Subject: driverless carrier for 10 t loads

Hello,

We build handling equipment to order, mostly one vehicle per customer, for press shops and die stores. They keep asking for a flat, driverless warehouse carrier that drives under a loaded frame, lifts it and takes it away. We expect to sell about 60 a year.

It must carry 10 t. The frames leave 550 mm of height and 1,700 mm between their legs. Their undersides are flat, stiff and 3.2 m long, so lift wherever suits you. Raise them at least 30 mm clear of the floor, within 15 s. The load's centre may lie 80 mm sideways and 100 mm lengthwise from the middle, and 1.3 m above the floor.

Aisles are tight: it has to move sideways as well as forwards, and turn on the spot within 3.7 m. Loaded speed should be 0.7 m/s, and it should stop within 15 mm of its mark. Floors are dry, dusty concrete with hollows of up to 3 mm.

It runs an 8-hour shift on 48 V and charges without an attendant. Site cranes lift 3.2 t, and it must hang from them empty. Fitters of 100 kg will stand on the deck.

People work nearby, so ISO 3691-4 applies. If power fails, the load must stay up until someone lowers it by hand, and the vehicle must then be towable.

Price matters, but this is a mid-range machine, and a breakdown costs our customers more than a dearer part. We are a plate and machining shop with a few fitters. We won't pay for dies or moulds.

Regards

The designer's answer:

**What ten tonnes does to the wheels**

I allow 2.85 t for the vehicle, so 12.85 t rolls. On eight wheels that is 1,606 kg each. The load's permitted offset moves the common centre 62 mm across and 78 mm along. With wheel modules 355 mm across and 880 mm along from the middle, the worst tyre carries 1,606 × (1 + 62/355 + 78/880) = 2,030 kg. A 250 × 120 mm polyurethane tyre is rated at 2,400 kg.

| Choice | Option | At the brief's limits | Result |
|---|---|---|---|
| Running gear | Four roller-rimmed wheels | 4.1 t on the few small rollers that touch | Hard on concrete; rejected |
| | Four single steered wheels | 4.1 t a tyre, plus steering motors | Over the tyre's rating; rejected |
| | Four twin-wheel modules | 2.03 t a tyre | Chosen |
| Support | Rigid | In a hollow, two diagonal modules may carry nearly all: up to 3.5 t a tyre | Rejected |
| | Sprung modules | 2.3 t a tyre | Chosen |
| Lift | One full-length deck | 46 mm left above the module bridges | Too shallow; rejected |
| | A beam at each end | 125 mm deep under its platform | Chosen |
| Lift drive | Four screw jacks | Shafts past battery and modules, or four synchronised motors | Rejected |
| | Hydraulic cylinders | One pump and a flow divider | Chosen |

**Going any way without a steering motor**

Each module hangs from a slewing ring and turns ±120°. A speed difference between its two wheels steers it. An 18-tooth acetal pinion on the ring's teeth drives a safety encoder.

Each wheel has a 4.8 N m motor and a 50:1 reducer inside its hollow spindle. Only 110 mm lies between the module's axis and the spindle's flange, hence a frameless motor.

| Axis | Needs | Has |
|---|---|---|
| Travel, per wheel | (12,850 × 0.4 m/s² + 3% rolling drag) × 0.125 / 8 = 139 N m | 4.8 × 50 × 0.85 = 204 N m |
| Steering at rest, per wheel | (0.6 × 19.9 kN × 0.12 / 4 / 0.19 + 3% drag) × 0.125 = about 310 N m, with tread friction of 0.6 | 400 N m for seconds |
| One lift | 53.9 kN of load and 1.4 kN of beam: 55.3 kN | 62 kN at 100 bar |
| Worst cylinder | 35.2 kN / 3,117 mm² = 11.3 MPa | 14 MPa at the relief valve |

At 3,000 rpm the wheels give 0.79 m/s. The swept radius of a module is 282 mm, in a well of 288.

**Keeping eight tyres on the floor**

The two wheels share one axle housing, which rocks on 50 mm trunnions, so both stay loaded on a cross slope. The module slides on four 40 mm pins. Four coil springs, 230 N/mm together, carry the empty vehicle. After 2 mm, two polyurethane buffers add 7 kN/mm and carry the payload; a soft spring alone would sink too far. Full load sinks the frame 5.3 mm.

A 3 mm hollow adds 7.23 × 3 / 4 / 2 = 2.7 kN to a tyre, making 2,306 kg. Speeding up sideways at 0.4 m/s² would add 200 kg and pass the tyre's 2,400. The controller therefore keeps ordinary acceleration to 0.15 m/s² in every direction but straight lengthwise, in curves too: 2,306 + 200 × 0.15 / 0.4 = 2,381 kg. Lengthwise, 0.4 m/s² makes 2,306 + 200 × 355 / 880 = 2,387 kg.

The buffers press on load cells. The platforms reach 330 mm beyond the modules' axes sideways, so a misplaced load could tip the vehicle. The cells find where the weight stands and bar travel and lifting outside set limits. Those set now let a tyre stand under 2,390 kg before a hollow adds its 276 kg, so they must be narrowed.

**Lifting at the ends**

Two 63 mm cylinders raise each beam 100 mm. Two 50 mm guide posts take side loads and tilting. Counterbalance valves hold the load without power. A hand pump lowers it: 744 cm³ at 12 cm³ a stroke is 62 strokes.

The frame rests on a 40 × 10 mm bar, stitch-welded along the middle of each platform. If the platforms differ in height, a frame on the bare plates would bear on one's inner edge and the other's outer edge, and 10 t standing 100 mm off the middle would put 10 × (1,345 + 100) / 2,440 = 5.92 t on one lift. On the bars it is 10 × (1,240 + 100) / 2,440 = 5.49 t at most, and the pump cuts out at 5.8 t.

If a frame bears only on a platform's ends, the beam sees 30.1 kN × 390 mm = 11.7 kN m, or 54 MPa at the rod holes.

**A frame of cut plate**

Bulkheads, beams and floor are laser-cut and welded, which suits this shop at 60 a year. Seats for guide pins and lift gear are machined afterwards, because welding moves them.

- Middle tie behind a lift: 29.0 kN × 131 mm / (12 × 250² / 6) = 30 MPa.
- Bridge beside its 200 mm window: 21 kN from each load cell, at a mean of 125 mm from the side supports, gives 21 kN × 125 mm / ((594 − 200) × 20² / 6) = 100 MPa, without help from the bulkheads along its edges.
- Towing: 12,850 kg × 0.4 m/s² + 3% drag = 8.9 kN. A block behind the middle of each end takes one of the crane's M20 hoist rings, which is screwed in only for towing, because it would stand out beyond the bumpers. Between the inner ribs the ledge under the block, with 50 mm of the walls that it joins, sees 8.9 kN × 412 mm / 4 / 19,000 mm³ = 48 MPa.

| Pieces | Material | Process and what it asks |
|---|---|---|
| Loaded frame plates, lift beams | S355 | Laser, weld; 1 mm left for machined seats |
| Load bars, tow blocks | S355 | Flat bar, sawn, welded; tow threads cut through end plate and block after welding |
| Walls, rims, kerbs | S235 | Laser, bend or saw; tapped in jigs |
| Large covers | Aluminium 5052, 6 mm | Laser, countersink; about 18 kg each to lift off |
| Skirts, aprons | DC01 sheet | Laser, brake; open sections |
| Spindles, hubs | Ductile iron | Sand cast round a core, turned; the buyer must accept a pattern and core box, or they are turned from cast bar |
| Axle housings | S355 tube | Turned, milled |
| Trunnions, pins, posts | 42CrMo4 | Turned, hardened, ground |
| Shafts, drive caps, guide sleeves | C45 | Turned |
| Bushes | Phosphor bronze | Turned from cored bar |
| Lenses, end windows | Polycarbonate | Milled; no mould |
| Button panels | Aluminium 6061 | Milled |

Motors, reducers, bearings, tyres, slewing rings, cylinders, pump, battery, drives, scanners and safety edges are bought.

**Power, leads and oil**

A 15.4 kWh battery lies in the middle bay. At a mean of 1.5 kW it lasts 10 hours. A collector lowers two contacts onto a floor plate to charge. The isolator sits in the side, where a load on the deck does not cover it.

Module leads coil about twice round the slewing ring's 210 mm bore, and this loop opens and closes as the module steers. Oil runs in 12 mm steel tube along both sides of the spines, clear of the battery.

Four scanners, four safety edges and the stop buttons reach a safety controller on two channels. The spring-applied brakes alone give 8 × 5 × 50 / 0.125 = 16 kN, or 1.25 m/s².

**Building and servicing**

1. Weld, machine and paint the frame.
2. Build the wheel drives, axles and modules on the bench.
3. Raise the modules into the frame and drop the pins in from above.
4. Fit windows, panels and scanners, then drives, battery and trays.
5. Fit cylinders, guides, beams and platforms.
6. Close with bumpers, skirts and covers.

A reducer comes out with only the drive cap off. A module drops out once its leads are unplugged and its four droop screws removed, but the vehicle must first be raised on its hoist rings.

**Check against the brief**

| Target | Verdict |
|---|---|
| 550 high, 1,700 wide | Met: 510 mm over the load bars and 1,500 mm over the bumpers |
| 10 t, offset 80 and 100 mm, 3 mm hollow | Not shown for the tyres: 2,387 of 2,400 kg in ordinary travel leaves out the frame's lean and rests on an estimated mass. The vehicle must be weighed and the buffers' stiffness measured; if the sum then fails, it needs softer buffers or a stronger tyre; a hard stop goes beyond 2,400 kg, as the weak spots say. One lift carries 5.49 t at most, and the pump cuts out at 5.8 t |
| 30 mm clear, 15 s | Met: about 50 mm at the lowest corner; 10 s |
| Turn within 3.7 m, sideways travel | Met for the vehicle itself: 3.31 m. A centred 3.2 m frame fits only if it is at most √(3.7² − 3.2²) = 1.86 m wide over its legs, which the buyer has to confirm |
| 0.7 m/s loaded | Met by calculation: 0.79 m/s |
| Stop within 15 mm | To be tested |
| Dusty floors | Not shown: the floor has open air slots, and filters for the fans aren't in the model yet |
| 8 hours, unattended charging | 10 hours at 1.5 kW, but loaded travel takes 3.78 kN × 0.7 m/s = 2.6 kW at the wheels, so the share of travel in a shift has to be asked; both to be tested |
| 3.2 t crane | Not sure until weighed: 2.85 t by estimate, plus slings, on hoist rings in four M20 threads under the covers |
| 100 kg on deck | Met: 981 N × 654 mm / 4 on a 300 mm strip, less a handle's 48 mm cut-out, gives 106 MPa in the covers, which yield at about 160; 113 MPa in the bars under their seams, which yield at 235 |
| ISO 3691-4 | To be assessed and tested; how to guard the frame's legs, which stand outside the safety edges and in the scanners' view, has to be worked out |
| Power failure | Met for the load, which valves hold and a hand pump lowers; towing is missed, and to be tested: the brakes can be released from a hand-held 24 V box, and each end takes a hoist ring as its towing eye, but how to line up the modules without power has to be worked out |
| Mid-range price | Not costed |

Weak spots:

- A hard sideways stop with a high, offset load puts about 2,650 kg on a tyre for a moment, and more in a hollow. The tyre maker must agree to that. The vehicle stays clear of tipping, with the centre at 198 of 355 mm.
- The pump's cut-out can limit a 10 t load to 5.8 × 2,440 / 10 − 1,240 = 175 mm lengthwise, although the load cells' limits, as now set, would allow about 250.
- A crane can still set a load down outside the safe area. The vehicle then only warns and stays put. The site's cranes lift 3.2 t; at the platforms' ends, 685 mm out, that brings the common centre to 3.2 × 685 / 6.05 = 362 mm, just past the modules' 355, and the vehicle leans until its kerb, 725 mm out, meets the floor. Whether the kerb bears that has to be checked.
- Ground clearance is 24 mm empty, about 19 mm with a centred load and about 16 mm at the lowest corner with an offset one.
- Wheels are serviced from below. Before anyone reaches under, the vehicle must rest on stands, with a lift table under any module whose droop screws come out.

The model that follows has no way yet to line up the modules without power, and this holds up its release.

design.py (build123d, millimetres) builds the pieces and their assembly, and ends with product, the parts list, where each made piece names the folder of its shop programs. Its other words: bodies: what moves as one, the first standing still; joins: how the copies of a body hold; joints: a tree, each at 0 in the pose drawn; stops: copies that meet at the end of a range; couples: gears, screws, belts and cables; rolls: how it runs on the floor; springs: their two ends; cables: drawn only; order: each copy with the way it comes from, and how far; show: about six seconds of the product at work; along: threaded on before the wire is fixed; carries: the load of its use; yearly: how many are made in a year; spec: the ratings, loads, sizes and flows of such a product; drives: what moves each axis; tools: tool points with their payload. Part 1 of 5:

FILE: design.py
"""Heavy-load flat carrier for 10 t: a welded frame on four sprung twin-wheel modules, with a hydraulic lift at each end."""
import math
from collections import namedtuple

from build123d import *


# ---------------------------------------------------------------- outside (x across, y along, z up)
HALF_W, HALF_L, HEIGHT = 740, 1490, 500  # the orange band; the bumpers stand 10 proud of it
BAND_LOW, BAND_TOP, BAND_T, BAND_CUT = 218, 482, 10, 82
BAND_H = BAND_TOP - BAND_LOW
CORNER_W = BAND_CUT * math.sqrt(2)
WAIST_X, WAIST_Y, WAIST_T, WAIST_CUT, WAIST_BEND = 687, 1437, 6, 70, 8
WAIST_SEAM = 1300  # where an end wall of the waist meets a side wall
NICHE_X, NICHE_Y = 570, 1320
SKIRT_LOW, SKIRT_TOP, SKIRT_T, SKIRT_CUT, SKIRT_R, SKIRT_SEAM = 56, 146, 3, 42, 30, 995
SCAN_SLOT_X, SCAN_SLOT_Y, SCAN_SLOT_TOP = 575, 1360, 90
SKIRT_SCREW_X, SKIRT_SCREW_OFF, SKIRT_SCREW_Z = 305, 28, (74, 128)
BUMPER_LOW, BUMPER_H, BUMPER_W, BUMPER_PROUD, BUMPER_END, SIDE_BUMPER_END = 24, 30, 25, 10, 1005, 975
BUMPER_GROOVE = (12, 2, 1.5)  # along an end bumper: its height over the lower edge, width and depth
EDGE_RAIL, EDGE_RAIL_BACK, EDGE_RAIL_WALL, EDGE_RAIL_MOUTH = (24, 9), 3.5, 1.5, 15  # the C-rail that a bumper is clipped into
BUMPER_FOOT = (19, 12)  # widths of the arrow-shaped foot, at its barbs and at its nose
SIDE_RAIL_L, END_RAIL_L, LEG_RAIL_L, LEG_RAIL_Y, RAIL_PITCH, RAIL_NOTCH = 1900, 1300, 400, 1225, 300, 14  # the floor is notched behind each screw
COVER_T, COVER_INSET, SEAM = 6, 2, 2
COVER_TOP = BAND_TOP + COVER_T
SEAM_Y = (360, 1088, 1350)
EDGE_SCREW_X, END_SCREW_Y, END_SCREW_X, MID_SCREW = 715, 1465, (203, 612), (18, 17)
MID_COVER_Y, OUTER_COVER_Y, FILLER_Y, END_STRIP_Y = (-330, 0, 330), (390, 725, 1060), (1112, 1328), 1370
HANDLE, HANDLE_X, HANDLE_Y = (58, 110), 553, 725
HANDLE_CUT, HANDLE_CUP, HANDLE_SCREWS, HANDLE_THREAD, HANDLE_PLATE = (48, 104), (47.5, 82), [(0, -47), (0, 47)], 7.5, (66, 124, 3)
LIFT_Y, PLATFORM, PLATFORM_T, PLATFORM_SCREW, STROKE = 1220, (1370, 250), 15, (230, 90), 100
LOAD_BAR = (40, 10)  # width and height of the bar on a platform, which stands over HEIGHT
# Openings of the band; heights count from its lower edge.
LAMP, WINDOW, SIDE_PANEL, PORT_D, WINDOW_R = (215, 43), (145, 43), (330, 110), 46, 5
LAMP_H, WINDOW_H, SIDE_PANEL_H, PORT_H = 223, (65, 146), 96, 146
END_WINDOW_X, END_PORT_X, SIDE_WINDOW_Y, SIDE_PORT_Y, SIDE_PANEL_Y = 405, 589, 1165, 1347, 749
PANEL, PANEL_RECESS, PANEL_DEPTH, PANEL_H, PANEL_SCREW, PANEL_PITCH = (270, 110), (218, 66), 22, 166, (126, 41), 48
POCKET, POCKET_RECESS, POCKET_DEPTH, POCKET_H, POCKET_SCREW = (104, 140), (66, 104), 27, 174, (41, 62)
ISOLATOR_POCKET, ISOLATOR_RECESS, ISOLATOR_POCKET_SCREW = (140, 140), (104, 104), (62, 62)  # in the middle of the -x side, as high and deep as a stop pocket
RECESS_WALL, RECESS_R, RECESS_CORNER, BUTTON_HOLE = 3, 6.5, 3, 22.3  # IEC 60947-5-1 hole for 22 mm buttons
SIDE_PANEL_SCREW, SIDE_PANEL_T, BACKING_T = (155, 45), 2, 5
LENS, LENS_T, LENS_POCKET, LENS_POCKET_R, LENS_SCREW_X, LENS_THREAD = (240, 60), 10, (184, 28, 5), 6, 101, 7.5  # flange behind the band
PANE, PANE_T = (163, 61), 3
SCANNER_AT, SCANNER_Z, SCANNER_BODY, SCANNER_HEAD = (681, 1431), 119, (60, 46), (42, 40)
BUZZER_AT = (606, 1412)
NICHE_COVER, NICHE_COVER_T, NICHE_COVER_AT = (100, 68), 2, (1380, 182)  # on the wall behind the buzzer: its middle along the vehicle and over the floor
NICHE_COVER_SCREWS, NICHE_HAND_HOLE = [(-38, 24), (38, 24)], (70, 36)

# ---------------------------------------------------------------- frame
FLOOR_LOW, FLOOR_T, KERB_T, KERB_LOW, KERB_H = 30, 10, 5, BUMPER_LOW, BUMPER_H
FLOOR = FLOOR_LOW + FLOOR_T
KERB_INSET = BUMPER_W - BUMPER_PROUD
KERB_X, KERB_Y, KERB_Z = HALF_W - KERB_INSET, HALF_L - KERB_INSET, KERB_LOW + KERB_H / 2
LEDGE_T, RIM, CROSS_BAR_W = 8, (35, 10), 80
LEDGE_TOP, RIM_LOW = BAND_LOW + LEDGE_T, BAND_TOP - RIM[1]
IN_X, IN_Y, BAY_X, BAY_Y = HALF_W - BAND_T, HALF_L - BAND_T, WAIST_X - WAIST_T, WAIST_Y - WAIST_T
RIM_X, RIM_Y = 1300, 2800  # lengths of the rim bars
# The modules stand as far out as their swing allows. The platforms overhang them, so load cells watch where the weight stands, with the lifts up or down.
MODULE_X, MODULE_Y, WELL = 355, 880, 288  # a module's axis, and the free radius round it
FACING = 1  # milled off a welded plate where a guide or a bearing is seated
WEB_T, SPINE_T, BEAM_X, BEAM_DIP = 12, 20, 255, 300  # bulkheads, spines and main beams
MID_BAY, BRIDGE_W, LIFT_BAY = 471, 594, MODULE_Y + WELL + WEB_T
BRIDGE_Y, PORTAL_Y = MID_BAY + WEB_T + BRIDGE_W / 2, MID_BAY + WEB_T + BRIDGE_W
ARCH, ARCH_R, TIE_X = (430, 325), 40, 620  # a module swings through an arch of the outer bulkhead; ties hold the lift's wall
BRIDGE_LOW, BRIDGE_T, BRIDGE_WINDOW, BRIDGE_NOTCH, HOIST_X, HOIST_THREAD = 434, 20, 200, (30, 45), 660, 20
TOW_BLOCK, TOW_THREAD = (60, 60, 40), 25  # width, height and depth; depth of its thread, which goes on through the band
TOW_H = LEDGE_T + TOW_BLOCK[1] / 2  # over the band's lower edge
RIB_X, SHELF_LOW, SHELF_T, SHELF_D, SHELF_PAD, REST_Z = (200, 528), 290, 20, 140, 288, 360
SHELF_TOP, SHELF_X = SHELF_LOW + SHELF_T - FACING, (RIB_X[0] + WEB_T + RIB_X[1]) / 2
TAP_RELIEF, DRAIN_D, DRAINS = (24, 12), 20, ((0, 1295), (370, 1320), (620, 1250))  # under the shelves' threads; in the floor of a lift bay
BRACKET, BRACKET_R = (80, 50, 6, 82), 7.5  # box section and length of a skirt bracket
TRAY_X, TRAY, TRAY_T, TRAY_POST, TRAY_POST_AT = 465, (360, 620), 5, (25, 250), (155, 285)
TRAY_TOP = FLOOR + TRAY_POST[1] + TRAY_T
TRUNK_X, TRUNK_Z, LOOM_Z = 695, 268, 398  # ways of the cables
# The oil lines are steel tube 12 x 1.5 with cutting-ring fittings (DIN 2353 12L, G3/8); the lower ones raise and the upper ones lower.
HOSE_D, PORT_FLATS, PORT_PITCH, HOSE_X, HOSE_Y, HOSE_WINDOW = 12, 22, 36, 30, (400, 440), (30, 56)
HOSE_WAY_H = 38  # over the floor
HOSE_Z = (FLOOR + HOSE_WAY_H - PORT_PITCH / 2, FLOOR + HOSE_WAY_H + PORT_PITCH / 2)
HOSE_CLAMP, HOSE_CLAMP_Y, HOSE_CLAMP_THREAD = (24, 30, 72), (720, 1000), 12
AIR_SLOT, AIR_SLOT_X, AIR_SLOT_Y = (10, 90), range(470, 561, 30), 340
BEAM_DIP_L, CROSSING_Y, CROSSING_Z, SPINE_WINDOW, SPINE_WINDOW_Y = 500, 365, 420, (190, 220), 135
LOOM_WINDOW, LOOM_WINDOW_Z, TRUNK_WINDOW, CABLE_WINDOW_R = (150, 44), 402, (40, 60), 12
BUMPER_LEAD, BUMPER_LEAD_Z, BUMPER_LEAD_INSET = (400, -200), 75, 10  # along the end and along the side; it leaves the top, behind the skirt
PLUG_HOLE = 20  # lets the M12 plug of a lead through

# ---------------------------------------------------------------- wheel drive; stations count along the axle from the module's middle
WHEEL_D, WHEEL_W, TYRE_BAND_D, TRACK, RATIO = 250, 120, 222, 380, 50
AXLE_Z, WHEEL_AT = WHEEL_D / 2, (TRACK - WHEEL_W) / 2
HOUSING_D, HOUSING_BORE, HOUSING_HALF, HOUSING_FLAT, HOUSING_MOUTH = 198, 140, 110, 92, 76
SLIP, TIGHT = 0.05, 0.08  # play of a pilot or journal, and interference of a bush or a bearing's cup
TAPER = (120, 165, 29, 23)  # bearing 32924: bore, outside, width, width of the cup
BALL = (20, 42, 12)  # bearing 6004
BALL_JOURNAL, BALL_SEAT, STUB_D, CUP_SEAT = BALL[0] + 0.01, BALL[1] + 0.03, TAPER[0] - SLIP, TAPER[1] - TIGHT  # k5; bonded; sliding; R7
WAVE_WASHER = (35, 41.5, 1.5)  # as fitted; it preloads the motor's bearings
SEAL, LOCKNUT = (135, 165, 12), (120, 155, 20)  # DIN 3760 lip seal; KM24 nut, M120 x 2
STATOR, MAGNETS = (120, 74, 32, 6), (72, 50, 36)  # outside, bore, length (and end turns) of the frameless motor
REDUCER, BRAKE, ENCODER = (100, 96), (87, 28), (44, 14)  # diameter and length
ENCODER_AT, BRAKE_AT, SHIELD_AT, CAN_AT, MAGNETS_AT, STATOR_AT = 8, 22, 50, 62, 76, 78
BALL_AT, REDUCER_AT, SEAL_AT, TAPER_AT, LOCKNUT_AT, CAP_AT = (54, 118), 140, 131, (144, 187), 216, 241
FLANGE_T, HUB_D, HUB_WAIST, CAP_T, LEAD_R, LEAD_HOLE, SHIELD_BORE, SHIELD_THREAD = 18, 214, 155, 8, 51, 12, 36, 10
BoltCircle = namedtuple("BoltCircle", "d count thread start")
FLANGE_BOLTS, REDUCER_BOLTS, SHIELD_BOLTS = BoltCircle(166, 8, 10, 22.5), BoltCircle(90, 6, 5, 0), BoltCircle(129, 4, 4, 45)
# The spindle's bore centres a reducer, and three dowels only take its torque; its screws go in from the wheel's side, so that it is changed with only the drive cap off.
REDUCER_DOWELS, REDUCER_DOWEL_PLAY, REDUCER_GRIP, REDUCER_THREAD = BoltCircle(72, 3, 10, 30), 2 * SLIP, 90, 14  # tight in the reducer, with play in the spindle
BRAKE_BOLTS, ENCODER_BOLTS = BoltCircle(72, 3, 4, 30), BoltCircle(36, 2, 3, 0)
WHEEL_BOLTS = BoltCircle(190, 8, 10, 0)
DOWELS, DOWEL_L, DOWEL_IN_CAP, CARRIER_FLOAT = BoltCircle(50, 6, 10, 0), 24, 11, 1  # tight in the cap, sliding in the carrier, which has that end float
BUNG_AT, BUNG_H = 82, 18  # over the axle
SUN_D, BRAKE_SHAFT_D, ENCODER_SHAFT_D, SHAFT_FLAT, SHAFT_END = 16, 15, 10, 1.5, 165

# ---------------------------------------------------------------- rocker, swivel and suspension
BUSH, BUSH_SEAT = (50, 60, 18, 66, 4), 19  # bore, outside, length, flange and its thickness; the blind seat keeps grease from the brakes
LUG_Y, LUG_T, LUG_R, LUG_TOP_W, LUG_LEAD_Z, LUG_LEAD_D = 96.5, 25, 50, 130, 243, PLUG_HOLE
TRUNNION_BOLTS, TRUNNION_FLANGE = BoltCircle(70, 4, 8, 45), (90, 10)
NIPPLE_THREAD, GREASE_WAY, GREASE_OUTLET = (6, 8), (5, 52), (3, -38)  # diameter and depth; diameter and place
SWIVEL_Z, PLATE_T, SWIVEL_D, SWIVEL_HOLE, SWING, ROCK = 270, 20, 296, 128, 120, 3.2
BUFFER, BUFFER_X = (40, 40), 85
RING_H, RING_STEP, RING_BORE, RING_RACE, RING_D = 60, 8, 210, 300, 380
INNER_SEAT, OUTER_SEAT = (RING_BORE - 2, RING_RACE - 2), (RING_RACE - 2, RING_D + 2)  # both seats of the slewing ring are milled flat
SWIVEL_TOP = SWIVEL_Z + PLATE_T
RING_Z = SWIVEL_TOP - FACING
INNER_BOLTS, OUTER_BOLTS = BoltCircle(254, 16, 12, 11.25), BoltCircle(344, 16, 12, 11.25)
INNER_DOWELS, OUTER_DOWELS, RING_DOWEL_L = BoltCircle(INNER_BOLTS.d, 2, 10, 0), BoltCircle(OUTER_BOLTS.d, 2, 10, 0), 24
GEAR_MODULE, RING_TEETH, PINION_TEETH, BACKLASH, PINION_UP, PINION_HUB, PINION_W = 4, 98, 18, 0.3, 5, (26, 12), 18
PINION_Y = GEAR_MODULE * (RING_TEETH + PINION_TEETH) / 2
SENSOR_SPIGOT, SENSOR_SHAFT, SENSOR_BOLTS = 36, 10, BoltCircle(48, 3, 4, 90)  # clamping flange of a 58 mm encoder
SENSOR_KEY, PINION_KEYWAY = (3, 14, 1.2), 1.4  # DIN 6885 key 3 x 3: width, length and height over the shaft; depth of the hub's keyway
SENSOR_POCKET, SENSOR_REACH = (60, 13), 30  # its pocket under the swivel plate, and the length of spigot and shaft
STOP_R, STOP_POST, STOP_HEAD = 228, (30, 54), 24
STOP_ANGLE = SWING + 2 * math.degrees(math.asin((STOP_POST[0] + STOP_HEAD) / 4 / STOP_R))
SPRING_PLATE_Z, SPRING_PLATE_T, PIN_AT = RING_Z + RING_H - FACING, 25, (268, 148)  # the guides stand clear of the swinging pinion
SPRING_Z = SPRING_PLATE_Z + SPRING_PLATE_T
# Four coil springs, 230 N/mm together, carry a module's 4.8 kN of the empty vehicle, and still press with 3 kN at full droop: a hollow of 4 changes a wheel's load by 3 %.
# After 2 of travel two buffers meet their load cells and add 7 kN/mm: 10 t sinks the frame 5.3, and the bump stops are met at 49 kN.
# With one side on its bump stops and the other at full droop, the low side still has 7 of its 24.
DROOP, BUMP, BUFFER_GAP = 8, 8, 2  # travel of the suspension from the empty vehicle's height
SPRING_WIRE, SPRING_D, SPRING_COILS, SPRING_FREE, SPRING_H = 8, 74, 2.5, 82, BRIDGE_LOW - SPRING_Z
LOAD_CELL, CELL_X, CELL_SCREWS, CELL_THREAD, CELL_GLAND = (80, 27), 235, [(0, -28), (0, 28)], 12, (48, -10)  # the gland's tip: from the axis, and under the bridge
LOAD_BUFFER, BUFFER_STUD = (70, BRIDGE_LOW - LOAD_CELL[1] - BUFFER_GAP - SPRING_Z), (12, 20)
SPRING_BUSH, SPRING_SLEEVE, SLEEVE_PROUD = (40, 44, 30), (56, 110), 10  # ISO 3547 wrapped bush, two in each sleeve, whose top centres the spring
SLEEVE_Z, PIN_Z = SPRING_Z + SLEEVE_PROUD - SPRING_SLEEVE[1], BRIDGE_LOW + BRIDGE_T - FACING
PIN_D, PIN_FLANGE, PIN_FLANGE_T, PIN_PILOT, PIN_BOLTS = SPRING_BUSH[0] - SLIP, 90, 12, (SPRING_SLEEVE[0], 28), BoltCircle(74, 4, 8, 45)
DROOP_WASHER, DROOP_THREAD, SPRING_PLATE_R = (13, 54, 6), (12, 24), 42
SPRING_PLATE, PIN_SPOT, PIN_RELIEF = [2 * (at + SPRING_PLATE_R) for at in PIN_AT], PIN_FLANGE + 2, PIN_FLANGE + 8
BUMP_STOP, BUMP_SCREWS = (30, BRIDGE_LOW - SPRING_Z - BUMP), BoltCircle(256, 4, 8, 0)
LOOP_R, LOOP_PITCH, LEAD_PITCH, MOTOR_LEAD_UP, LOOM_CLAMP_Y = 70, 40, 6, 11, 108  # the leads' service loop in the slewing ring's bore

# ---------------------------------------------------------------- lift
CYLINDER_X, GUIDE_X, SHELF_HOLE = 295, 445, 76  # cylinders and sleeves are piloted in seats that are bored after welding
CYLINDER = (73, 63, 40)  # barrel, bore, rod
CYLINDER_BOLTS, SLEEVE_BOLTS = BoltCircle(120, 4, 12, 45), BoltCircle(106, 4, 12, 45)
SLEEVE, SLEEVE_FLANGE, GUIDE_BUSH_L, SLEEVE_NIPPLE = (74, 145), (130, 15), 40, -65
POST_L, POST_SEATS, POST_HEAD = 300, (52, 54), (62, 5)  # a post is pressed into both flanges of its beam
SPIGOT, ROD_FLOAT = (25, 18), 1  # a rod floats that far to each side until its screw is tightened
LOW_FLANGE, BEAM_WEB, TOP_FLANGE, BEAM_WEB_Y = (1120, 130, 20), (1300, 90, 10), (1365, 245, 15), 45
APRON_T, APRON_H, APRON_DOWN = 2, 113, 2  # its top lies that far under the platform
SWITCH_Z, SWITCH_L, SWITCH_GAP = (70, 150), 80, 2

# ---------------------------------------------------------------- electrics
Unit = namedtuple("Unit", "length width height plug_d plugs")  # a bought box with a fixing ear at each end and plugs on top
EAR, EAR_T, PLUG_H = 14, 3, 12
FUSE = Unit(110, 40, 40, 18, [(-36, 0), (36, 0)])
CONTROL_FUSE = Unit(70, 24, 30, 12, [(-22, 0), (22, 0)])
CONNECTOR = Unit(130, 80, 45, 18, [(x, y) for y in (20, -20) for x in (-50, 50)])
CONTACTOR = Unit(64, 64, 58, 17, [(-17, 8), (17, 8), (0, -18)])
RESISTOR = Unit(60, 28, 16, 7, [(-22, 0), (22, 0)])
POWER_BLOCK = Unit(170, 76, 40, 22, [(x, y) for y in (-19, 19) for x in range(-70, 71, 28)])
CONVERTER = Unit(150, 96, 40, 14, [(55, 20), (55, -20), (-55, 0), (55, 0)])
COMPUTER = Unit(220, 150, 60, 14, [(x, 55) for x in (-75, -25, 25, 75)])
SAFETY = Unit(140, 110, 70, 13, [(x, y) for y in (-36, 0, 36) for x in (-54, -27, 0, 27, 54)])
ROUTER = Unit(100, 110, 40, 12, [(x, y) for y in (-35, 35, 0) for x in (-35, 0, 35)])
RAIL = Unit(150, 40, 40, 12, [(x, 0) for x in (-60, -36, -12, 12, 36, 60)])
HUB = Unit(150, 56, 24, 13, [(x, y) for y in (14, -14) for x in range(-65, 66, 26)])
RELAY = Unit(90, 56, 40, 12, [(x, y) for y in (-14, 14) for x in (-33, -11, 11, 33)])
LOOM_CLAMP = Unit(36, 24, 46, 0, [])
IO_BOX, BOX_WALL, BOX_FLOOR, LID, LID_SCREW = Unit(176, 94, 45, 0, []), 3, 8, (176, 114, 8), (70, 52)
RANGER = Unit(45, 32, 40, 10, [(-14, 0)])
FAN, FAN_SCREW, FAN_HOLE = (92, 25), 82.5, 86
BATTERY, BATTERY_FOOT, BATTERY_POLES = (480, 560, 340), (200, 295), [(170, 215), (170, -20), (-190, 130)]
DRIVE, DRIVE_Z, DRIVE_SCREW = (160, 190, 56), 235, (72, 114)
PACK_X, PACK_Z, PACK_FOOT, DIVIDER_X, DIVIDER, DIVIDER_FOOT = 505, 150, (70, 45), 357, (66, 160, 80), (45, 55)
FILLER_NECK_AT, FILLER_NECK_D, FILLER_NECK_Z = (158, 120), 30, (190, 280)  # the tank is filled beside the tray and below it
HAND_PUMP, HAND_PUMP_AT, HAND_PUMP_SCREWS, HAND_LINE_D = (56, 70, 108), (683, -638), [(-8, -22), (-8, 22)], 10  # behind a side panel
CAMERA_Y, CAMERA_HOLE, CAMERA_SCREW, CONTACT_HOLE, CONTACT_SCREW = 345, 62, 46, (162, 52), 96
# The collector is parked 26 over the floor, inside the kerb; on a floor plate 8 high its brushes are pressed in by 6, and by 11 when the vehicle is laden.
COLLECTOR_H, COLLECTOR_STROKE, COLLECTOR_PLUGS = 150, 24, [(-70, -12), (-70, 12)]
ISOLATOR, ISOLATOR_HOLE, ISOLATOR_SCREW, ISOLATOR_THREAD = (80, 60), 60, (30, 30), 10  # side and depth of its case
ISOLATOR_POLES, ISOLATOR_PLUGS = [(-20, -15), (20, -15)], [(-15, -48), (15, -48)]  # on its side (height, depth); the auxiliary contact's, on its top (along, depth)
EYE_Y, EYE_SCREW = 1440, 58  # depth camera on the ledge
BOARD, BOARD_T, SPACER_H = (160, 80), 1.6, 12
BOARD_SCREWS = [(x, s * y) for x, y in ((-74, 34), (0, 20), (74, 34)) for s in (-1, 1)]
BOARD_PLUGS = [(x, y) for y in (32, -32) for x in range(-60, 61, 15)]  # keyed four-pole plugs along both long edges; the middle board has spare ones
LAMP_BOARD = (214, 36)
HUB_AT, BOARD_AT, RANGER_AT = (104, -1382), (-94, -1372), (-110, -1268)  # on the floor of a lift bay
POWER_TRAY = {"fuse": (-95, 245), "connector": (70, 230), "resistor": (-115, 165), "charge fuse": (-90, 52), "block": (-70, -15),
              "control fuse": (-80, -100), "wake fuse": (-80, -135), "converter": (-80, -205), "fan": (95, -215)}
CONTACTORS_AT = [(115, 125), (115, 10), (115, -105), (-35, 115)]  # two main ones, the pump's, the charger's
CONTROL_TRAY = {"computer": (0, -200), "safety": (-80, -20), "router": (100, -20), "board": (-70, 125), "rail": (-60, 235), "relay": (103, 238), "fan": (105, 150)}

# ---------------------------------------------------------------- standard sizes
PITCH = {3: 0.5, 4: 0.7, 5: 0.8, 6: 1, 8: 1.25, 10: 1.5, 12: 1.75, 16: 2, 20: 2.5, 24: 3}
CLEAR = {3: 3.4, 4: 4.5, 5: 5.5, 6: 6.6, 8: 9, 10: 11, 12: 13.5}
HEAD = {3: 5.5, 4: 7, 5: 8.5, 6: 10, 8: 13, 10: 16, 12: 18, 16: 24}  # ISO 4762
BUTTON_HEAD = {4: (7.6, 2.2), 5: (9.5, 2.75), 6: (10.5, 3.3), 8: (14, 4.4), 10: (17.5, 5.5)}  # ISO 7380
COUNTERBORE = {8: 15, 10: 18, 12: 20}
KEY = {3: 2.5, 4: 3, 5: 4, 6: 5, 8: 6, 10: 8, 12: 10, 16: 14}
WIDE_WASHER, THICK_WASHER = (6.4, 18, 1.6), (13, 35, 5)  # ISO 7093 for M6, DIN 6340 for M12
SINK = 2.24  # head of ISO 10642 over its thread
UP, DOWN = (Align.CENTER, Align.CENTER, Align.MIN), (Align.CENTER, Align.CENTER, Align.MAX)
ON_EDGE = (Align.CENTER, Align.MIN)


# ---------------------------------------------------------------- patterns, sketches and holes
def pair(x, y=0):
    return [(-x, y), (x, y)]


def quad(x, y):
    return pair(x, -y) + pair(x, y)


def shifted(spots, x, y):
    return [(u + x, v + y) for u, v in spots]


def turned_too(spots):
    """The spots, and the same after half a turn of the vehicle."""
    return [*spots, *half_turned(spots)]


def half_turned(spots):
    return [(-x, -y) for x, y in spots]


def polar(r, angle):
    return r * math.cos(math.radians(angle)), r * math.sin(math.radians(angle))


def bolts(circle):
    return [polar(circle.d / 2, circle.start + 360 * k / circle.count) for k in range(circle.count)]


def rail_screws(length):
    spans = length // RAIL_PITCH
    return [((k - spans / 2) * RAIL_PITCH, 0) for k in range(spans + 1)]


def ears(unit):
    return pair(unit.length / 2 + EAR / 2)


def ear_plan(unit):
    with BuildSketch() as plan:
        RectangleRounded(unit.length + 2 * EAR, min(unit.width, 40), 4)
        cut_circles(ears(unit), CLEAR[5])
    return plan.sketch


def corners_of(profile):
    """(radius, z) round a turned section that is given as (diameter, z) or (diameter, z, chamfer)."""
    points = [Vector(p[0] / 2, p[1]) for p in profile]
    out = []
    for k, p in enumerate(points):
        neighbours = (points[k - 1], points[(k + 1) % len(points)])
        out += [p + (q - p).normalized() * profile[k][2] for q in neighbours] if len(profile[k]) > 2 else [p]
    return [(p.X, p.Y) for p in out]


def half_section(profile):
    with BuildSketch(Plane.XZ) as half:
        Polygon(*corners_of(profile), align=None)
    return half.sketch


def tube(bore, outside, z0, z1, edge=0.3):
    return [(bore, z0, edge), (outside, z0, edge), (outside, z1, edge), (bore, z1, edge)]


def sink_tool(profile, spots, plane):
    """Takes a turned shape out of the piece at each spot of the plane."""
    tool = Solid.revolve(half_section(profile).face(), 360, Axis.Z)
    add([tool.moved(plane.location * Pos(*spot)) for spot in spots], mode=Mode.SUBTRACT)


def drilled(spots, d, depth, plane):
    sink_tool([(0, 0), (d, 0), (d, -depth), (0, -depth)], spots, plane)


def tapped(spots, d, depth, plane):
    """Blind threads; the tap drill goes three pitches deeper and ends in its point."""
    core, deep = round(d - PITCH[d], 1), depth + 3 * PITCH[d]
    sink_tool([(0, 0), (d, 0), (d, -depth), (core, -depth), (core, -deep), (0, -deep - 0.3 * core)], spots, plane)


def reamed(spots, d, depth, plane):
    """Blind seats of dowels; the drill goes a little deeper and ends in its point."""
    core, deep = d - 0.3, depth + 0.5
    sink_tool([(0, 0), (d, 0), (d, -depth), (core, -depth), (core, -deep), (0, -deep - 0.3 * core)], spots, plane)


def seated(spots, d, depth, plane):
    """Bored seats with a lead-in."""
    sink_tool([(0, 0), (d + 2, 0), (d, -1), (d, -depth), (0, -depth)], spots, plane)


def countersunk(spots, d, depth, plane):
    cone = (SINK * d - CLEAR[d]) / 2
    sink_tool([(0, 0), (SINK * d, 0), (CLEAR[d], -cone), (CLEAR[d], -depth), (0, -depth)], spots, plane)


def counterbored(spots, d, depth, plane):
    sink_tool([(0, 0), (COUNTERBORE[d], 0), (COUNTERBORE[d], -d - 1), (CLEAR[d], -d - 1), (CLEAR[d], -depth), (0, -depth)], spots, plane)


def top(z):
    return Plane.XY.offset(z)


def under(z):
    """The plane at z seen from below: x runs the other way."""
    return Plane((0, 0, z), x_dir=(-1, 0, 0), z_dir=(0, 0, -1))


def cut_circles(spots, d):
    with Locations(*spots):
        Circle(d / 2, mode=Mode.SUBTRACT)


def cut_windows(spots, size, radius):
    with Locations(*spots):
        RectangleRounded(*size, radius, mode=Mode.SUBTRACT)


def octagon(x, y, cut, radius=0):
    """A plan of the vehicle: half sizes x and y, corners cut and, if so wanted, rounded."""
    with BuildSketch() as plan:
        Rectangle(2 * x, 2 * y)
        chamfer(plan.vertices(), cut)
        if radius:
            fillet(plan.vertices(), radius)
    return plan.sketch


def cut_inside(cut, inset):
    """What is left of a cut corner that far further in."""
    return cut - inset * (2 - math.sqrt(2))


def skirt_plan(inset):
    return octagon(HALF_W - inset, HALF_L - inset, cut_inside(SKIRT_CUT, inset), SKIRT_R - inset)


def waist_plan(inset):
    return octagon(WAIST_X - inset, WAIST_Y - inset, cut_inside(WAIST_CUT, inset), WAIST_BEND + WAIST_T - inset)


def keep_end(y):
    """Keeps of a plan what lies beyond y toward the front."""
    with Locations((0, -y)):
        Rectangle(2 * HALF_L, HALF_L, align=(Align.CENTER, Align.MAX), mode=Mode.INTERSECT)


def gear_outline(teeth, backlash, root_radius=0):
    """Involute teeth of 20 degrees, the first one on +x."""
    pitch_r, pressure = GEAR_MODULE * teeth / 2, math.radians(20)
    base, root, tip = pitch_r * math.cos(pressure), pitch_r - 1.25 * GEAR_MODULE, pitch_r + GEAR_MODULE
    involute = lambda angle: math.tan(angle) - angle
    half = lambda r: math.degrees((math.pi * GEAR_MODULE / 2 - backlash) / 2 / pitch_r + involute(pressure) - involute(math.acos(min(base / r, 1))))
    start = max(base, root)
    with BuildSketch() as outline:
        with BuildLine():
            for k in range(teeth):
                middle, step = 360 * k / teeth, 360 / teeth
                for side in (-1, 1):
                    flank = [polar(r, middle + side * half(r)) for r in (start, (start + tip) / 2, tip)]
                    ThreePointArc(*flank)
                    if start > root:
                        Line(polar(root, middle + side * half(start)), flank[0])
                Line(polar(tip, middle - half(tip)), polar(tip, middle + half(tip)))
                Line(polar(root, middle + half(start)), polar(root, middle + step - half(start)))
        make_face()
        if root_radius:
            fillet(outline.vertices().filter_by(lambda v: abs(math.hypot(v.X, v.Y) - root) < 0.01), root_radius)
    return outline.sketch


# ---------------------------------------------------------------- the welded frame
END_LAMPS, END_PORTS = pair(END_WINDOW_X, LAMP_H), pair(END_PORT_X, PORT_H)
END_WINDOWS = [spot for h in WINDOW_H for spot in pair(END_WINDOW_X, h)]
SIDE_LAMPS, SIDE_WINDOWS = pair(SIDE_WINDOW_Y, LAMP_H), pair(SIDE_WINDOW_Y, WINDOW_H[1])
SIDE_PORTS, SIDE_PANELS = pair(SIDE_PORT_Y, PORT_H), pair(SIDE_PANEL_Y, SIDE_PANEL_H)
SCANNER_BACK, SCANNER_FEET, SCANNER_SCREWS = SCANNER_BODY[0] / 2, pair(43, -14), pair(17, 0)
SCANNER_PLACES = [Pos(s * SCANNER_AT[0], -SCANNER_AT[1]) * Rot(0, 0, 180 + s * 45) for s in (1, -1)]  # +y looks out of the corner
MID_SCREWS = quad(*MID_SCREW)
HOSE_CLAMPS = [spot for y in HOSE_CLAMP_Y for spot in quad(HOSE_X, y)]
PACK_SCREWS = shifted(quad(*PACK_FOOT), -PACK_X, 0) + shifted(quad(*DIVIDER_FOOT), -DIVIDER_X, 0)
FLOOR_SCREWS = pair(CAMERA_SCREW, CAMERA_Y) + pair(CONTACT_SCREW, -CAMERA_Y)
LEG_SCREWS = shifted(rail_screws(LEG_RAIL_L), -LEG_RAIL_Y, KERB_H / 2)


def recess_cut(recess):
    return [size + 2 * RECESS_WALL + 1 for size in recess]


def make_base_plate():
    """Floor of the frame, open under the four modules."""
    scanner_feet = [tuple((place * Pos(*foot)).position)[:2] for place in SCANNER_PLACES for foot in SCANNER_FEET]
    notches = [(x, KERB_T - KERB_Y) for x, _ in rail_screws(END_RAIL_L)] + [(KERB_X - KERB_T, y) for y, _ in rail_screws(SIDE_RAIL_L)] + [spot for y, _ in LEG_SCREWS for spot in pair(KERB_X - KERB_T, y)]
    with BuildPart() as plate:
        with BuildSketch():
            add(skirt_plan(KERB_INSET + KERB_T))
            cut_circles(quad(MODULE_X, MODULE_Y), 2 * WELL)
            cut_windows(quad(MODULE_X, MODULE_Y), (SPRING_PLATE[0] + 4, SPRING_PLATE[1] + 10), 20)
            cut_circles(sorted({spot for drain in DRAINS for spot in quad(*drain)}), DRAIN_D)
            cut_circles(turned_too(notches), RAIL_NOTCH)
            cut_windows([(0, -CAMERA_Y)], CONTACT_HOLE, 6)
            cut_circles([(0, CAMERA_Y)], CAMERA_HOLE)
            cut_windows([spot for x in AIR_SLOT_X for spot in quad(x, AIR_SLOT_Y)], AIR_SLOT, 4.5)
            cut_circles(quad(*BATTERY_FOOT), 10)
            cut_circles(PACK_SCREWS, 8)
            cut_circles(turned_too(scanner_feet), CLEAR[5])
            cut_circles(HOSE_CLAMPS, CLEAR[6])
            cut_circles(FLOOR_SCREWS, 6)
            cut_circles(turned_too(shifted(ears(HUB), *HUB_AT) + shifted(ears(RANGER), *RANGER_AT) + shifted(ears(IO_BOX), *BOARD_AT)), 5)
        extrude(amount=FLOOR_T)
    return plate.part


def band_side_outline():
    with BuildSketch() as outline:
        Rectangle(2 * (HALF_L - BAND_CUT), BAND_H, align=ON_EDGE)
        cut_windows(SIDE_LAMPS, LAMP, WINDOW_R)
        cut_windows(SIDE_WINDOWS, WINDOW, WINDOW_R)
        cut_windows(SIDE_PANELS, SIDE_PANEL, WINDOW_R)
        cut_circles(SIDE_PORTS, PORT_D)
    return outline.sketch


def make_band_side():
    with BuildPart() as plate:
        extrude(band_side_outline(), amount=BAND_T)
    return plate.part


def make_band_switch_side():
    """The -x side, with the opening for the battery's isolator."""
    with BuildPart() as plate:
        with BuildSketch():
            add(band_side_outline())
            cut_windows([(0, POCKET_H)], recess_cut(ISOLATOR_RECESS), RECESS_R + RECESS_WALL)
            cut_circles(shifted(quad(*ISOLATOR_POCKET_SCREW), 0, POCKET_H), 4)
        extrude(amount=BAND_T)
    return plate.part


def make_band_end():
    """Both ends are alike."""
    with BuildPart() as plate:
        with BuildSketch():
            Rectangle(2 * (HALF_W - BAND_CUT), BAND_H, align=ON_EDGE)
            cut_windows(END_LAMPS, LAMP, WINDOW_R)
            cut_windows(END_WINDOWS, WINDOW, WINDOW_R)
            cut_windows([(0, PANEL_H)], recess_cut(PANEL_RECESS), RECESS_R + RECESS_WALL)
            cut_circles(END_PORTS, PORT_D)
            cut_circles(shifted(quad(*PANEL_SCREW), 0, PANEL_H), 5)
            cut_circles([(0, TOW_H)], HOIST_THREAD)
        extrude(amount=BAND_T)
    return plate.part


CORNER_LAND = 0.5  # left at the tip of each bevel, and filled by the weld


def make_band_corner():
    """Bevelled on both long edges, so that it butts against the side and the end."""
    outer = CORNER_W / 2 - CORNER_LAND
    with BuildPart() as plate:
        with BuildSketch():
            Rectangle(2 * outer, BAND_H, align=ON_EDGE)
            cut_windows([(0, POCKET_H)], recess_cut(POCKET_RECESS), RECESS_R + RECESS_WALL)
            cut_circles(shifted(quad(*POCKET_SCREW), 0, POCKET_H), 4)
        extrude(amount=BAND_T)
        inner_edges = plate.faces().sort_by(Axis.Z)[0].outer_wire().edges().filter_by(Axis.Y)
        chamfer(inner_edges, BAND_T - CORNER_LAND)
    return plate.part


def make_tow_block():
    """Welded behind the band's end and on its ledge, and tapped together with the band; a hoist ring is screwed in for towing."""
    with BuildPart() as block:
        Box(*TOW_BLOCK, align=UP)
        tapped([(0, 0)], HOIST_THREAD, TOW_THREAD, top(TOW_BLOCK[2]))
    return block.part


def make_panel_backing():
    """Frame behind a side panel, with its four threads."""
    with BuildPart() as frame:
        with BuildSketch():
            RectangleRounded(SIDE_PANEL[0] + 30, SIDE_PANEL[1] + 30, 10)
            cut_windows([(0, 0)], (SIDE_PANEL[0] - 20, SIDE_PANEL[1] - 20), 30)
            cut_circles(quad(*SIDE_PANEL_SCREW), 4)
        extrude(amount=BACKING_T)
    return frame.part


WAIST_H = BAND_LOW - FLOOR


def make_waist_side():
    with BuildPart() as wall:
        with BuildSketch():
            with Locations((-NICHE_Y, 0)):
                Rectangle(NICHE_Y + WAIST_SEAM, WAIST_H, align=(Align.MIN, Align.MIN))
            cut_circles([(BUMPER_LEAD[1], BUMPER_LEAD_Z - FLOOR)], PLUG_HOLE)
        extrude(amount=WAIST_T)
    return wall.part


def make_waist_end():
    """Runs from the scanner's niche round the other corner."""
    corner = Plane((-WAIST_X + WAIST_CUT / 2, -WAIST_Y + WAIST_CUT / 2, 0), x_dir=(1, -1, 0), z_dir=(-1, -1, 0))
    with BuildPart() as wall:
        with BuildSketch():
            add(waist_plan(0))
            add(waist_plan(WAIST_T), mode=Mode.SUBTRACT)
            keep_end(WAIST_SEAM)
            with Locations((NICHE_X, 0)):
                Rectangle(HALF_W, 2 * HALF_L, align=(Align.MIN, Align.CENTER), mode=Mode.SUBTRACT)
        extrude(amount=WAIST_H)
        drilled([(0, SCANNER_Z - FLOOR)], PLUG_HOLE, WAIST_T, corner)
        drilled([(BUMPER_LEAD[0], BUMPER_LEAD_Z - FLOOR)], PLUG_HOLE, WAIST_T, Plane.XZ.offset(WAIST_Y))
    return wall.part


NICHE_LEGS, NICHE_SLOT, NICHE_SLOT_AT = (BAY_X - NICHE_X, BAY_Y - NICHE_Y), (40, 70), (62, 62)
HAND_HOLE_AT = (NICHE_Y - NICHE_COVER_AT[0], NICHE_COVER_AT[1] - FLOOR)


def make_niche_wall():
    """The angle behind an upper scanner; its origin is the inner corner."""
    with BuildPart() as wall:
        with BuildSketch() as plan:
            along, back = NICHE_LEGS
            Polygon((0, 0), (0, -back), (-WAIST_T, -back), (-WAIST_T, WAIST_T), (along, WAIST_T), (along, 0), align=None)
            fillet(plan.vertices().sort_by_distance((0, 0))[0], WAIST_BEND)
            fillet(plan.vertices().sort_by_distance((-WAIST_T, WAIST_T))[0], WAIST_BEND + WAIST_T)
        extrude(amount=WAIST_H)
        with BuildSketch(Plane.YZ):
            with Locations((-NICHE_SLOT_AT[0], NICHE_SLOT_AT[1])):
                RectangleRounded(*NICHE_SLOT, 10)
            with Locations(HAND_HOLE_AT):
                RectangleRounded(*NICHE_HAND_HOLE, 10)
        extrude(amount=-WAIST_T, mode=Mode.SUBTRACT)
        drilled(shifted(NICHE_COVER_SCREWS, *HAND_HOLE_AT), 4, WAIST_T, Plane.YZ)
    return wall.part


def make_niche_cover():
    """Shuts the hand hole to the plugs of scanner and buzzer."""
    with BuildPart() as cover:
        with BuildSketch():
            RectangleRounded(*NICHE_COVER, 3)
            cut_circles(NICHE_COVER_SCREWS, CLEAR[4])
        extrude(amount=NICHE_COVER_T)
    return cover.part


LEDGE_SEAM = NICHE_Y - WAIST_T


def make_ledge_side():
    """Underside of the band."""
    with BuildPart() as strip:
        with BuildSketch():
            Rectangle(IN_X - BAY_X, 2 * LEDGE_SEAM)
        extrude(amount=LEDGE_T)
    return strip.part


def make_ledge_end():
    """Underside of the band, widened at the corners to roof the niche."""
    with BuildPart() as plate:
        with BuildSketch():
            add(octagon(IN_X, IN_Y, cut_inside(BAND_CUT, BAND_T)))
            keep_end(LEDGE_SEAM)
            cut_windows([(0, 0)], (2 * (NICHE_X - WAIST_T), 2 * BAY_Y), 6)
            cut_circles([(x + u, -EYE_Y) for x, _ in pair(END_WINDOW_X) for u, _ in pair(EYE_SCREW)], 5)
        extrude(amount=LEDGE_T)
    return plate.part


def make_kerb_end():
    """Flat bar round the end of the floor, tapped for the bumper's three rails."""
    with BuildPart() as kerb:
        with BuildSketch():
            add(skirt_plan(KERB_INSET))
            add(skirt_plan(KERB_INSET + KERB_T), mode=Mode.SUBTRACT)
            keep_end(SKIRT_SEAM)
        extrude(amount=KERB_H)
        drilled(shifted(rail_screws(END_RAIL_L), 0, KERB_H / 2), 5, KERB_T, Plane.XZ.offset(KERB_Y))
        drilled(LEG_SCREWS, 5, 2 * KERB_X, Plane.YZ.offset(KERB_X))
    return kerb.part


def make_kerb_side():
    with BuildPart() as kerb:
        with BuildSketch():
            Rectangle(2 * SKIRT_SEAM, KERB_H)
            cut_circles(rail_screws(SIDE_RAIL_L), 5)
        extrude(amount=KERB_T)
    return kerb.part


LAMP_ROOM = (700, 325)  # the frame stays inside this x above this z, to clear lamps and windows


def bulkhead_outline(*shoulder):
    """The section of the frame, with the ways of the trunk cables and the oil lines."""
    right = [(BAY_X, FLOOR), (BAY_X, LEDGE_TOP), (IN_X, LEDGE_TOP), *shoulder]
    with BuildSketch() as outline:
        Polygon(*[(x, z - FLOOR) for x, z in right], *[(-x, z - FLOOR) for x, z in right[::-1]], align=None)
        cut_windows(pair(TRUNK_X, TRUNK_Z - FLOOR), TRUNK_WINDOW, CABLE_WINDOW_R)
        cut_windows(pair(HOSE_X, HOSE_WAY_H), HOSE_WINDOW, CABLE_WINDOW_R)
    return outline.sketch


def make_inner_bulkhead():
    """Between the middle bay and the modules; the servo drives are screwed to it."""
    with BuildPart() as plate:
        with BuildSketch():
            add(bulkhead_outline((IN_X, RIM_LOW)))
            cut_windows(pair(MODULE_X, LOOM_WINDOW_Z - FLOOR), LOOM_WINDOW, CABLE_WINDOW_R)
            cut_circles([spot for x, z in pair(MODULE_X, DRIVE_Z - FLOOR) for spot in shifted(quad(*DRIVE_SCREW), x, z)], 6)
        extrude(amount=WEB_T)
    return plate.part


def make_outer_bulkhead():
    """Carries the outer edge of a bridge on three legs; the modules swing through its arches."""
    with BuildPart() as plate:
        with BuildSketch():
            add(bulkhead_outline((IN_X, LAMP_ROOM[1]), LAMP_ROOM, (LAMP_ROOM[0], RIM_LOW)))
            cut_windows(pair(MODULE_X), (ARCH[0], 2 * ARCH[1]), ARCH_R)
        extrude(amount=WEB_T)
    return plate.part


def make_lift_wall():
    """Between the modules and a lift bay; the shelves lie on it, and its notches leave room for their taps."""
    height = SHELF_LOW - FLOOR
    taps = [x + u for x, circle in ((CYLINDER_X, CYLINDER_BOLTS), (GUIDE_X, SLEEVE_BOLTS)) for u, _ in bolts(circle)[:2]]
    with BuildPart() as plate:
        with BuildSketch():
            right = [(BAY_X, 0), (BAY_X, WAIST_H), (TIE_X + 20, height)]
            Polygon(*right, *[(-x, z) for x, z in right[::-1]], align=None)
            cut_windows([spot for x in taps for spot in pair(x, height)], (TAP_RELIEF[0], 2 * TAP_RELIEF[1]), 6)
            cut_windows(pair(HOSE_X, HOSE_WAY_H), HOSE_WINDOW, CABLE_WINDOW_R)
        extrude(amount=WEB_T)
    return plate.part


def make_lift_tie():
    """Joins a leg of the outer bulkhead to the lift's wall."""
    with BuildPart() as plate:
        with BuildSketch():
            Rectangle(LIFT_BAY - PORTAL_Y - 2 * WEB_T, SHELF_LOW - FLOOR, align=Align.MIN)
        extrude(amount=WEB_T)
    return plate.part


def make_grommet(window):
    """Lines a window for cables or oil lines."""
    with BuildPart() as ring:
        for z, height, grown in ((0, WEB_T, 0), (-2, 2, 4), (WEB_T, 2, 4)):
            with BuildSketch(top(z)):
                RectangleRounded(window[0] + 2 * grown, window[1] + 2 * grown, CABLE_WINDOW_R + grown)
                RectangleRounded(window[0] - 4, window[1] - 4, CABLE_WINDOW_R - 2, mode=Mode.SUBTRACT)
            extrude(amount=height)
    return ring.part


def make_lead_grommet():
    """Split, so that it goes round a bumper's lead once the plug is through; it is pushed in from outside until its barb catches."""
    bore, barb, lip = 5.5, PLUG_HOLE + 1.5, PLUG_HOLE + 6
    with BuildPart() as ring:
        revolve(half_section([(bore, -3), (PLUG_HOLE - 2, -3), (barb, 0), (PLUG_HOLE, 0), (PLUG_HOLE, WAIST_T), (lip, WAIST_T), (lip, WAIST_T + 2), (bore, WAIST_T + 2)]), Axis.Z)
    return ring.part


def make_hose_clamp():
    """Split block round two oil lines, screwed on from under the floor."""
    with BuildPart() as block:
        Box(*HOSE_CLAMP, align=UP)
        drilled([(0, z - FLOOR) for z in HOSE_Z], HOSE_D, HOSE_CLAMP[1], Plane.XZ.offset(HOSE_CLAMP[1] / 2))
        drilled([(0, 0)], 6, HOSE_CLAMP_THREAD, under(0))
    return block.part


def make_spine():
    """Stands between two modules and carries the middle of their bridge."""
    height = BRIDGE_LOW - FLOOR
    with BuildPart() as plate:
        with BuildSketch():
            Rectangle(BRIDGE_W, height, align=ON_EDGE)
            cut_windows(pair(SPINE_WINDOW_Y, height / 2), SPINE_WINDOW, 50)
        extrude(amount=SPINE_T)
    return plate.part


BEAM_HOSE_WAYS = [spot for y in HOSE_Y for spot in pair(y, HOSE_WAY_H)]


def make_main_beam():
    """Dipped in the middle for the battery's leads; other cables cross by the end windows, so that the battery lifts out between the beams."""
    height = RIM_LOW - FLOOR
    with BuildPart() as plate:
        with BuildSketch():
            Rectangle(2 * MID_BAY, height, align=ON_EDGE)
            cut_windows([(0, height)], (BEAM_DIP_L, 2 * (RIM_LOW - BEAM_DIP)), 40)
            cut_windows(BEAM_HOSE_WAYS, HOSE_WINDOW, CABLE_WINDOW_R)
            cut_windows(pair(CROSSING_Y, CROSSING_Z - FLOOR), LOOM_WINDOW, CABLE_WINDOW_R)
        extrude(amount=WEB_T)
    return plate.part


BRIDGE_MODULES = pair(MODULE_X, BRIDGE_Y - MODULE_Y)
PIN_SEATS = [spot for module in BRIDGE_MODULES for spot in shifted(quad(*PIN_AT), *module)]
CELL_HOLES = [spot for module in BRIDGE_MODULES for cell in shifted(pair(CELL_X), *module) for spot in shifted(CELL_SCREWS, *cell)]

PUMP_SCREWS = shifted(HAND_PUMP_SCREWS, HAND_PUMP_AT[0], HAND_PUMP_AT[1] + BRIDGE_Y)


def make_bridge():
    """Carries the frame on the springs and load cells of two modules; the pins' seats are faced and bored from above after welding. Tapped for hoist rings, and notched for the side lamps."""
    with BuildPart() as plate:
        with BuildSketch():
            Rectangle(2 * IN_X, BRIDGE_W)
            cut_windows(pair(IN_X, -BRIDGE_W / 2), [2 * size for size in BRIDGE_NOTCH], 10)
            cut_circles(BRIDGE_MODULES, BRIDGE_WINDOW)
            cut_circles(pair(HOIST_X, BRIDGE_Y - MODULE_Y), HOIST_THREAD)
            cut_circles(CELL_HOLES + PUMP_SCREWS + [(-x, y) for x, y in PUMP_SCREWS], CLEAR[8])
            cut_circles([spot for seat in PIN_SEATS for spot in shifted(bolts(PIN_BOLTS), *seat)], PIN_BOLTS.thread)
        extrude(amount=BRIDGE_T)
        drilled(PIN_SEATS, PIN_SPOT, FACING, top(BRIDGE_T))
        seated(PIN_SEATS, PIN_PILOT[0], BRIDGE_T - FACING, top(BRIDGE_T - FACING))
    return plate.part


RIB_L, RIB_TOP_L = BAY_Y - LIFT_BAY, LIFT_Y + SHELF_D / 2 - LIFT_BAY


def rib_outline():
    """From the lift's wall to the end wall; the lowered beam rests on its top."""
    with BuildSketch() as outline:
        Polygon((0, 0), (RIB_L, 0), (RIB_L, WAIST_H - 10), (RIB_TOP_L + 25, WAIST_H - 10), (RIB_TOP_L, REST_Z - FLOOR), (0, REST_Z - FLOOR), align=None)
    return outline.sketch


def make_inner_rib():
    """With the oil lines' way."""
    with BuildPart() as plate:
        with BuildSketch():
            add(rib_outline())
            cut_windows([(LIFT_Y - LIFT_BAY, HOSE_WAY_H)], HOSE_WINDOW, CABLE_WINDOW_R)
        extrude(amount=WEB_T)
    return plate.part


def make_outer_rib():
    """With the holes of the limit switches and the way to the scanner."""
    with BuildPart() as plate:
        with BuildSketch():
            add(rib_outline())
            cut_circles([(LIFT_Y - LIFT_BAY, z - FLOOR) for z in SWITCH_Z], 12.5)
            cut_windows([(NICHE_Y + NICHE_SLOT_AT[0] - LIFT_BAY, NICHE_SLOT_AT[1])], NICHE_SLOT, 10)
        extrude(amount=WEB_T)
    return plate.part


SHELF_SEATS = [(CYLINDER_X - SHELF_X, 0), (GUIDE_X - SHELF_X, 0)]


def make_lift_shelf():
    """A cylinder and a guide sleeve hang in it, on a pad that is faced and bored after welding; the origin lies between the ribs, under the beam."""
    pad = SHELF_T - FACING
    with BuildPart() as plate:
        with BuildSketch():
            Rectangle(RIB_X[1] - RIB_X[0] - WEB_T, SHELF_D)
            for seat, circle in zip(SHELF_SEATS, (CYLINDER_BOLTS, SLEEVE_BOLTS)):
                cut_circles(shifted(bolts(circle), *seat), circle.thread)
        extrude(amount=SHELF_T)
        with Locations((0, 0, pad)):
            Box(SHELF_PAD, SHELF_D, FACING, align=UP, mode=Mode.SUBTRACT)
        seated(SHELF_SEATS, SHELF_HOLE, pad, top(pad))
    return plate.part


def make_rim_side():
    """Flat bar inside the band, welded from below and tapped for the covers."""
    along = sorted({s * y for s in (1, -1) for y in (*MID_COVER_Y, *OUTER_COVER_Y, *FILLER_Y, END_STRIP_Y)})
    with BuildPart() as bar:
        with BuildSketch():
            Rectangle(RIM_Y, RIM[0])
            cut_circles([(y, IN_X - RIM[0] / 2 - EDGE_SCREW_X) for y in along], 6)
        extrude(amount=RIM[1])
    return bar.part


def make_rim_end():
    """Flat bar inside the band, tapped for the end strip."""
    with BuildPart() as bar:
        with BuildSketch():
            Rectangle(RIM_X, RIM[0])
            cut_circles([spot for x in END_SCREW_X for spot in pair(x, IN_Y - RIM[0] / 2 - END_SCREW_Y)], 6)
        extrude(amount=RIM[1])
    return bar.part


CROSS_BAR_L, SEAM_BAR_Y, SEAM_SCREW_Y = 2 * (IN_X - RIM[0]), PORTAL_Y + WEB_T - RIM[0] / 2, 1066


def make_cross_bar():
    """Flat bar under a seam of the covers."""
    with BuildPart() as bar:
        with BuildSketch():
            Rectangle(CROSS_BAR_L, CROSS_BAR_W)
            cut_circles(MID_SCREWS, 6)
        extrude(amount=RIM[1])
    return bar.part


def make_seam_bar():
    """Strip on an outer bulkhead, under the edge of a cover; its reliefs let the cutter and then the guide pins down to the bridge."""
    with BuildPart() as bar:
        with BuildSketch():
            Rectangle(CROSS_BAR_L, RIM[0])
            cut_circles(pair(MID_SCREW[0], SEAM_BAR_Y - SEAM_SCREW_Y), 6)
            cut_circles(shifted(PIN_SEATS, 0, SEAM_BAR_Y - BRIDGE_Y), PIN_RELIEF)
        extrude(amount=RIM[1])
    return bar.part


def make_skirt_bracket():
    """Box section between waist and skirt: the middle threads serve at the ends, the outer ones at a seam."""
    width, depth, wall, length = BRACKET
    with BuildPart() as post:
        with BuildSketch():
            RectangleRounded(width, depth, BRACKET_R)
            RectangleRounded(width - 2 * wall, depth - 2 * wall, BRACKET_R - wall, mode=Mode.SUBTRACT)
        extrude(amount=length)
        spots = [(x, z - SKIRT_LOW) for x in (-SKIRT_SCREW_OFF, 0, SKIRT_SCREW_OFF) for z in SKIRT_SCREW_Z]
        drilled(spots, 6, wall, Plane.XZ.offset(depth / 2))
    return post.part


def make_tray_post():
    with BuildPart() as post:
        Cylinder(TRAY_POST[0] / 2, TRAY_POST[1], align=UP)
        tapped([(0, 0)], 6, 14, top(TRAY_POST[1]))
    return post.part


# ---------------------------------------------------------------- covers, skirts, windows and fittings
COVER_X, COVER_Y = HALF_W - COVER_INSET, HALF_L - COVER_INSET
FILLER_W = COVER_X - PLATFORM[0] / 2 - 5
MID_COVER_SCREWS = [spot for y in MID_COVER_Y for spot in pair(EDGE_SCREW_X, y)] + quad(MID_SCREW[0], SEAM_Y[0] - MID_SCREW[1])
OUTER_COVER_SCREWS = [spot for y in OUTER_COVER_Y for spot in pair(EDGE_SCREW_X, -y)] + [spot for y in (SEAM_Y[0] + MID_SCREW[1], SEAM_SCREW_Y) for spot in pair(MID_SCREW[0], -y)]
END_STRIP_SCREWS = pair(EDGE_SCREW_X, -END_STRIP_Y) + [spot for x in END_SCREW_X for spot in pair(x, -END_SCREW_Y)]
OUTER_COVER_AT, FILLER_AT = -(SEAM_Y[0] + SEAM_Y[1]) / 2, (COVER_X - FILLER_W / 2, -LIFT_Y)
FILLER_SCREWS = [(EDGE_SCREW_X - FILLER_AT[0], LIFT_Y - y) for y in FILLER_Y]


def make_middle_cover():
    with BuildPart() as cover:
        with BuildSketch():
            RectangleRounded(2 * COVER_X, 2 * SEAM_Y[0] - SEAM, 2)
            cut_windows(pair(HANDLE_X), HANDLE_CUT, 4)
        extrude(amount=COVER_T)
        countersunk(MID_COVER_SCREWS, 6, COVER_T, top(COVER_T))
    return cover.part


def make_outer_cover():
    with BuildPart() as cover:
        with BuildSketch():
            RectangleRounded(2 * COVER_X, SEAM_Y[1] - SEAM_Y[0] - SEAM, 2)
            cut_windows(pair(HANDLE_X, -HANDLE_Y - OUTER_COVER_AT), HANDLE_CUT, 4)
        extrude(amount=COVER_T)
        countersunk(shifted(OUTER_COVER_SCREWS, 0, -OUTER_COVER_AT), 6, COVER_T, top(COVER_T))
    return cover.part


def make_end_strip():
    with BuildPart() as strip:
        with BuildSketch():
            add(octagon(COVER_X, COVER_Y, cut_inside(BAND_CUT, COVER_INSET), 6))
            keep_end(SEAM_Y[2] + SEAM / 2)
        extrude(amount=COVER_T)
        countersunk(END_STRIP_SCREWS, 6, COVER_T, top(COVER_T))
    return strip.part


def make_filler_strip():
    """Beside the end of a platform."""
    with BuildPart() as strip:
        with BuildSketch():
            RectangleRounded(FILLER_W, 2 * (SEAM_Y[2] - LIFT_Y) - SEAM, 2)
        extrude(amount=COVER_T)
        countersunk(FILLER_SCREWS, 6, COVER_T, top(COVER_T))
    return strip.part


def make_handle():
    """Flush pull; its two ends are as thick as the cover, and tapped from below."""
    with BuildPart() as handle:
        with BuildSketch():
            RectangleRounded(*HANDLE, 5)
        extrude(amount=2.5)
        with BuildSketch():
            RectangleRounded(HANDLE_CUP[0], HANDLE_CUT[1] - 0.5, 4)
        extrude(amount=-COVER_T)
        with BuildSketch():
            RectangleRounded(*HANDLE_CUP, 4)
        extrude(amount=-22)
        with BuildSketch(top(0.5)):
            RectangleRounded(HANDLE_CUP[0] - 4, HANDLE_CUP[1] - 4, 2)
        extrude(amount=-20.5, mode=Mode.SUBTRACT)
        with BuildSketch(top(2.5)):
            RectangleRounded(28, HANDLE_CUP[1] - 4, 3)
        extrude(amount=-2, mode=Mode.SUBTRACT)
        drilled(HANDLE_SCREWS, 4, HANDLE_THREAD, under(-COVER_T))
    return handle.part


def make_handle_plate():
    """Lies round a handle under the cover, and carries the cover when it is lifted."""
    with BuildPart() as plate:
        with BuildSketch():
            RectangleRounded(*HANDLE_PLATE[:2], 6)
            cut_windows([(0, 0)], [size + 1 for size in HANDLE_CUP], 4)
            cut_circles(HANDLE_SCREWS, CLEAR[4])
        extrude(amount=HANDLE_PLATE[2])
    return plate.part


SKIRT_H, SKIRT_DEEP = SKIRT_TOP - SKIRT_LOW, HALF_W - WAIST_X - 1
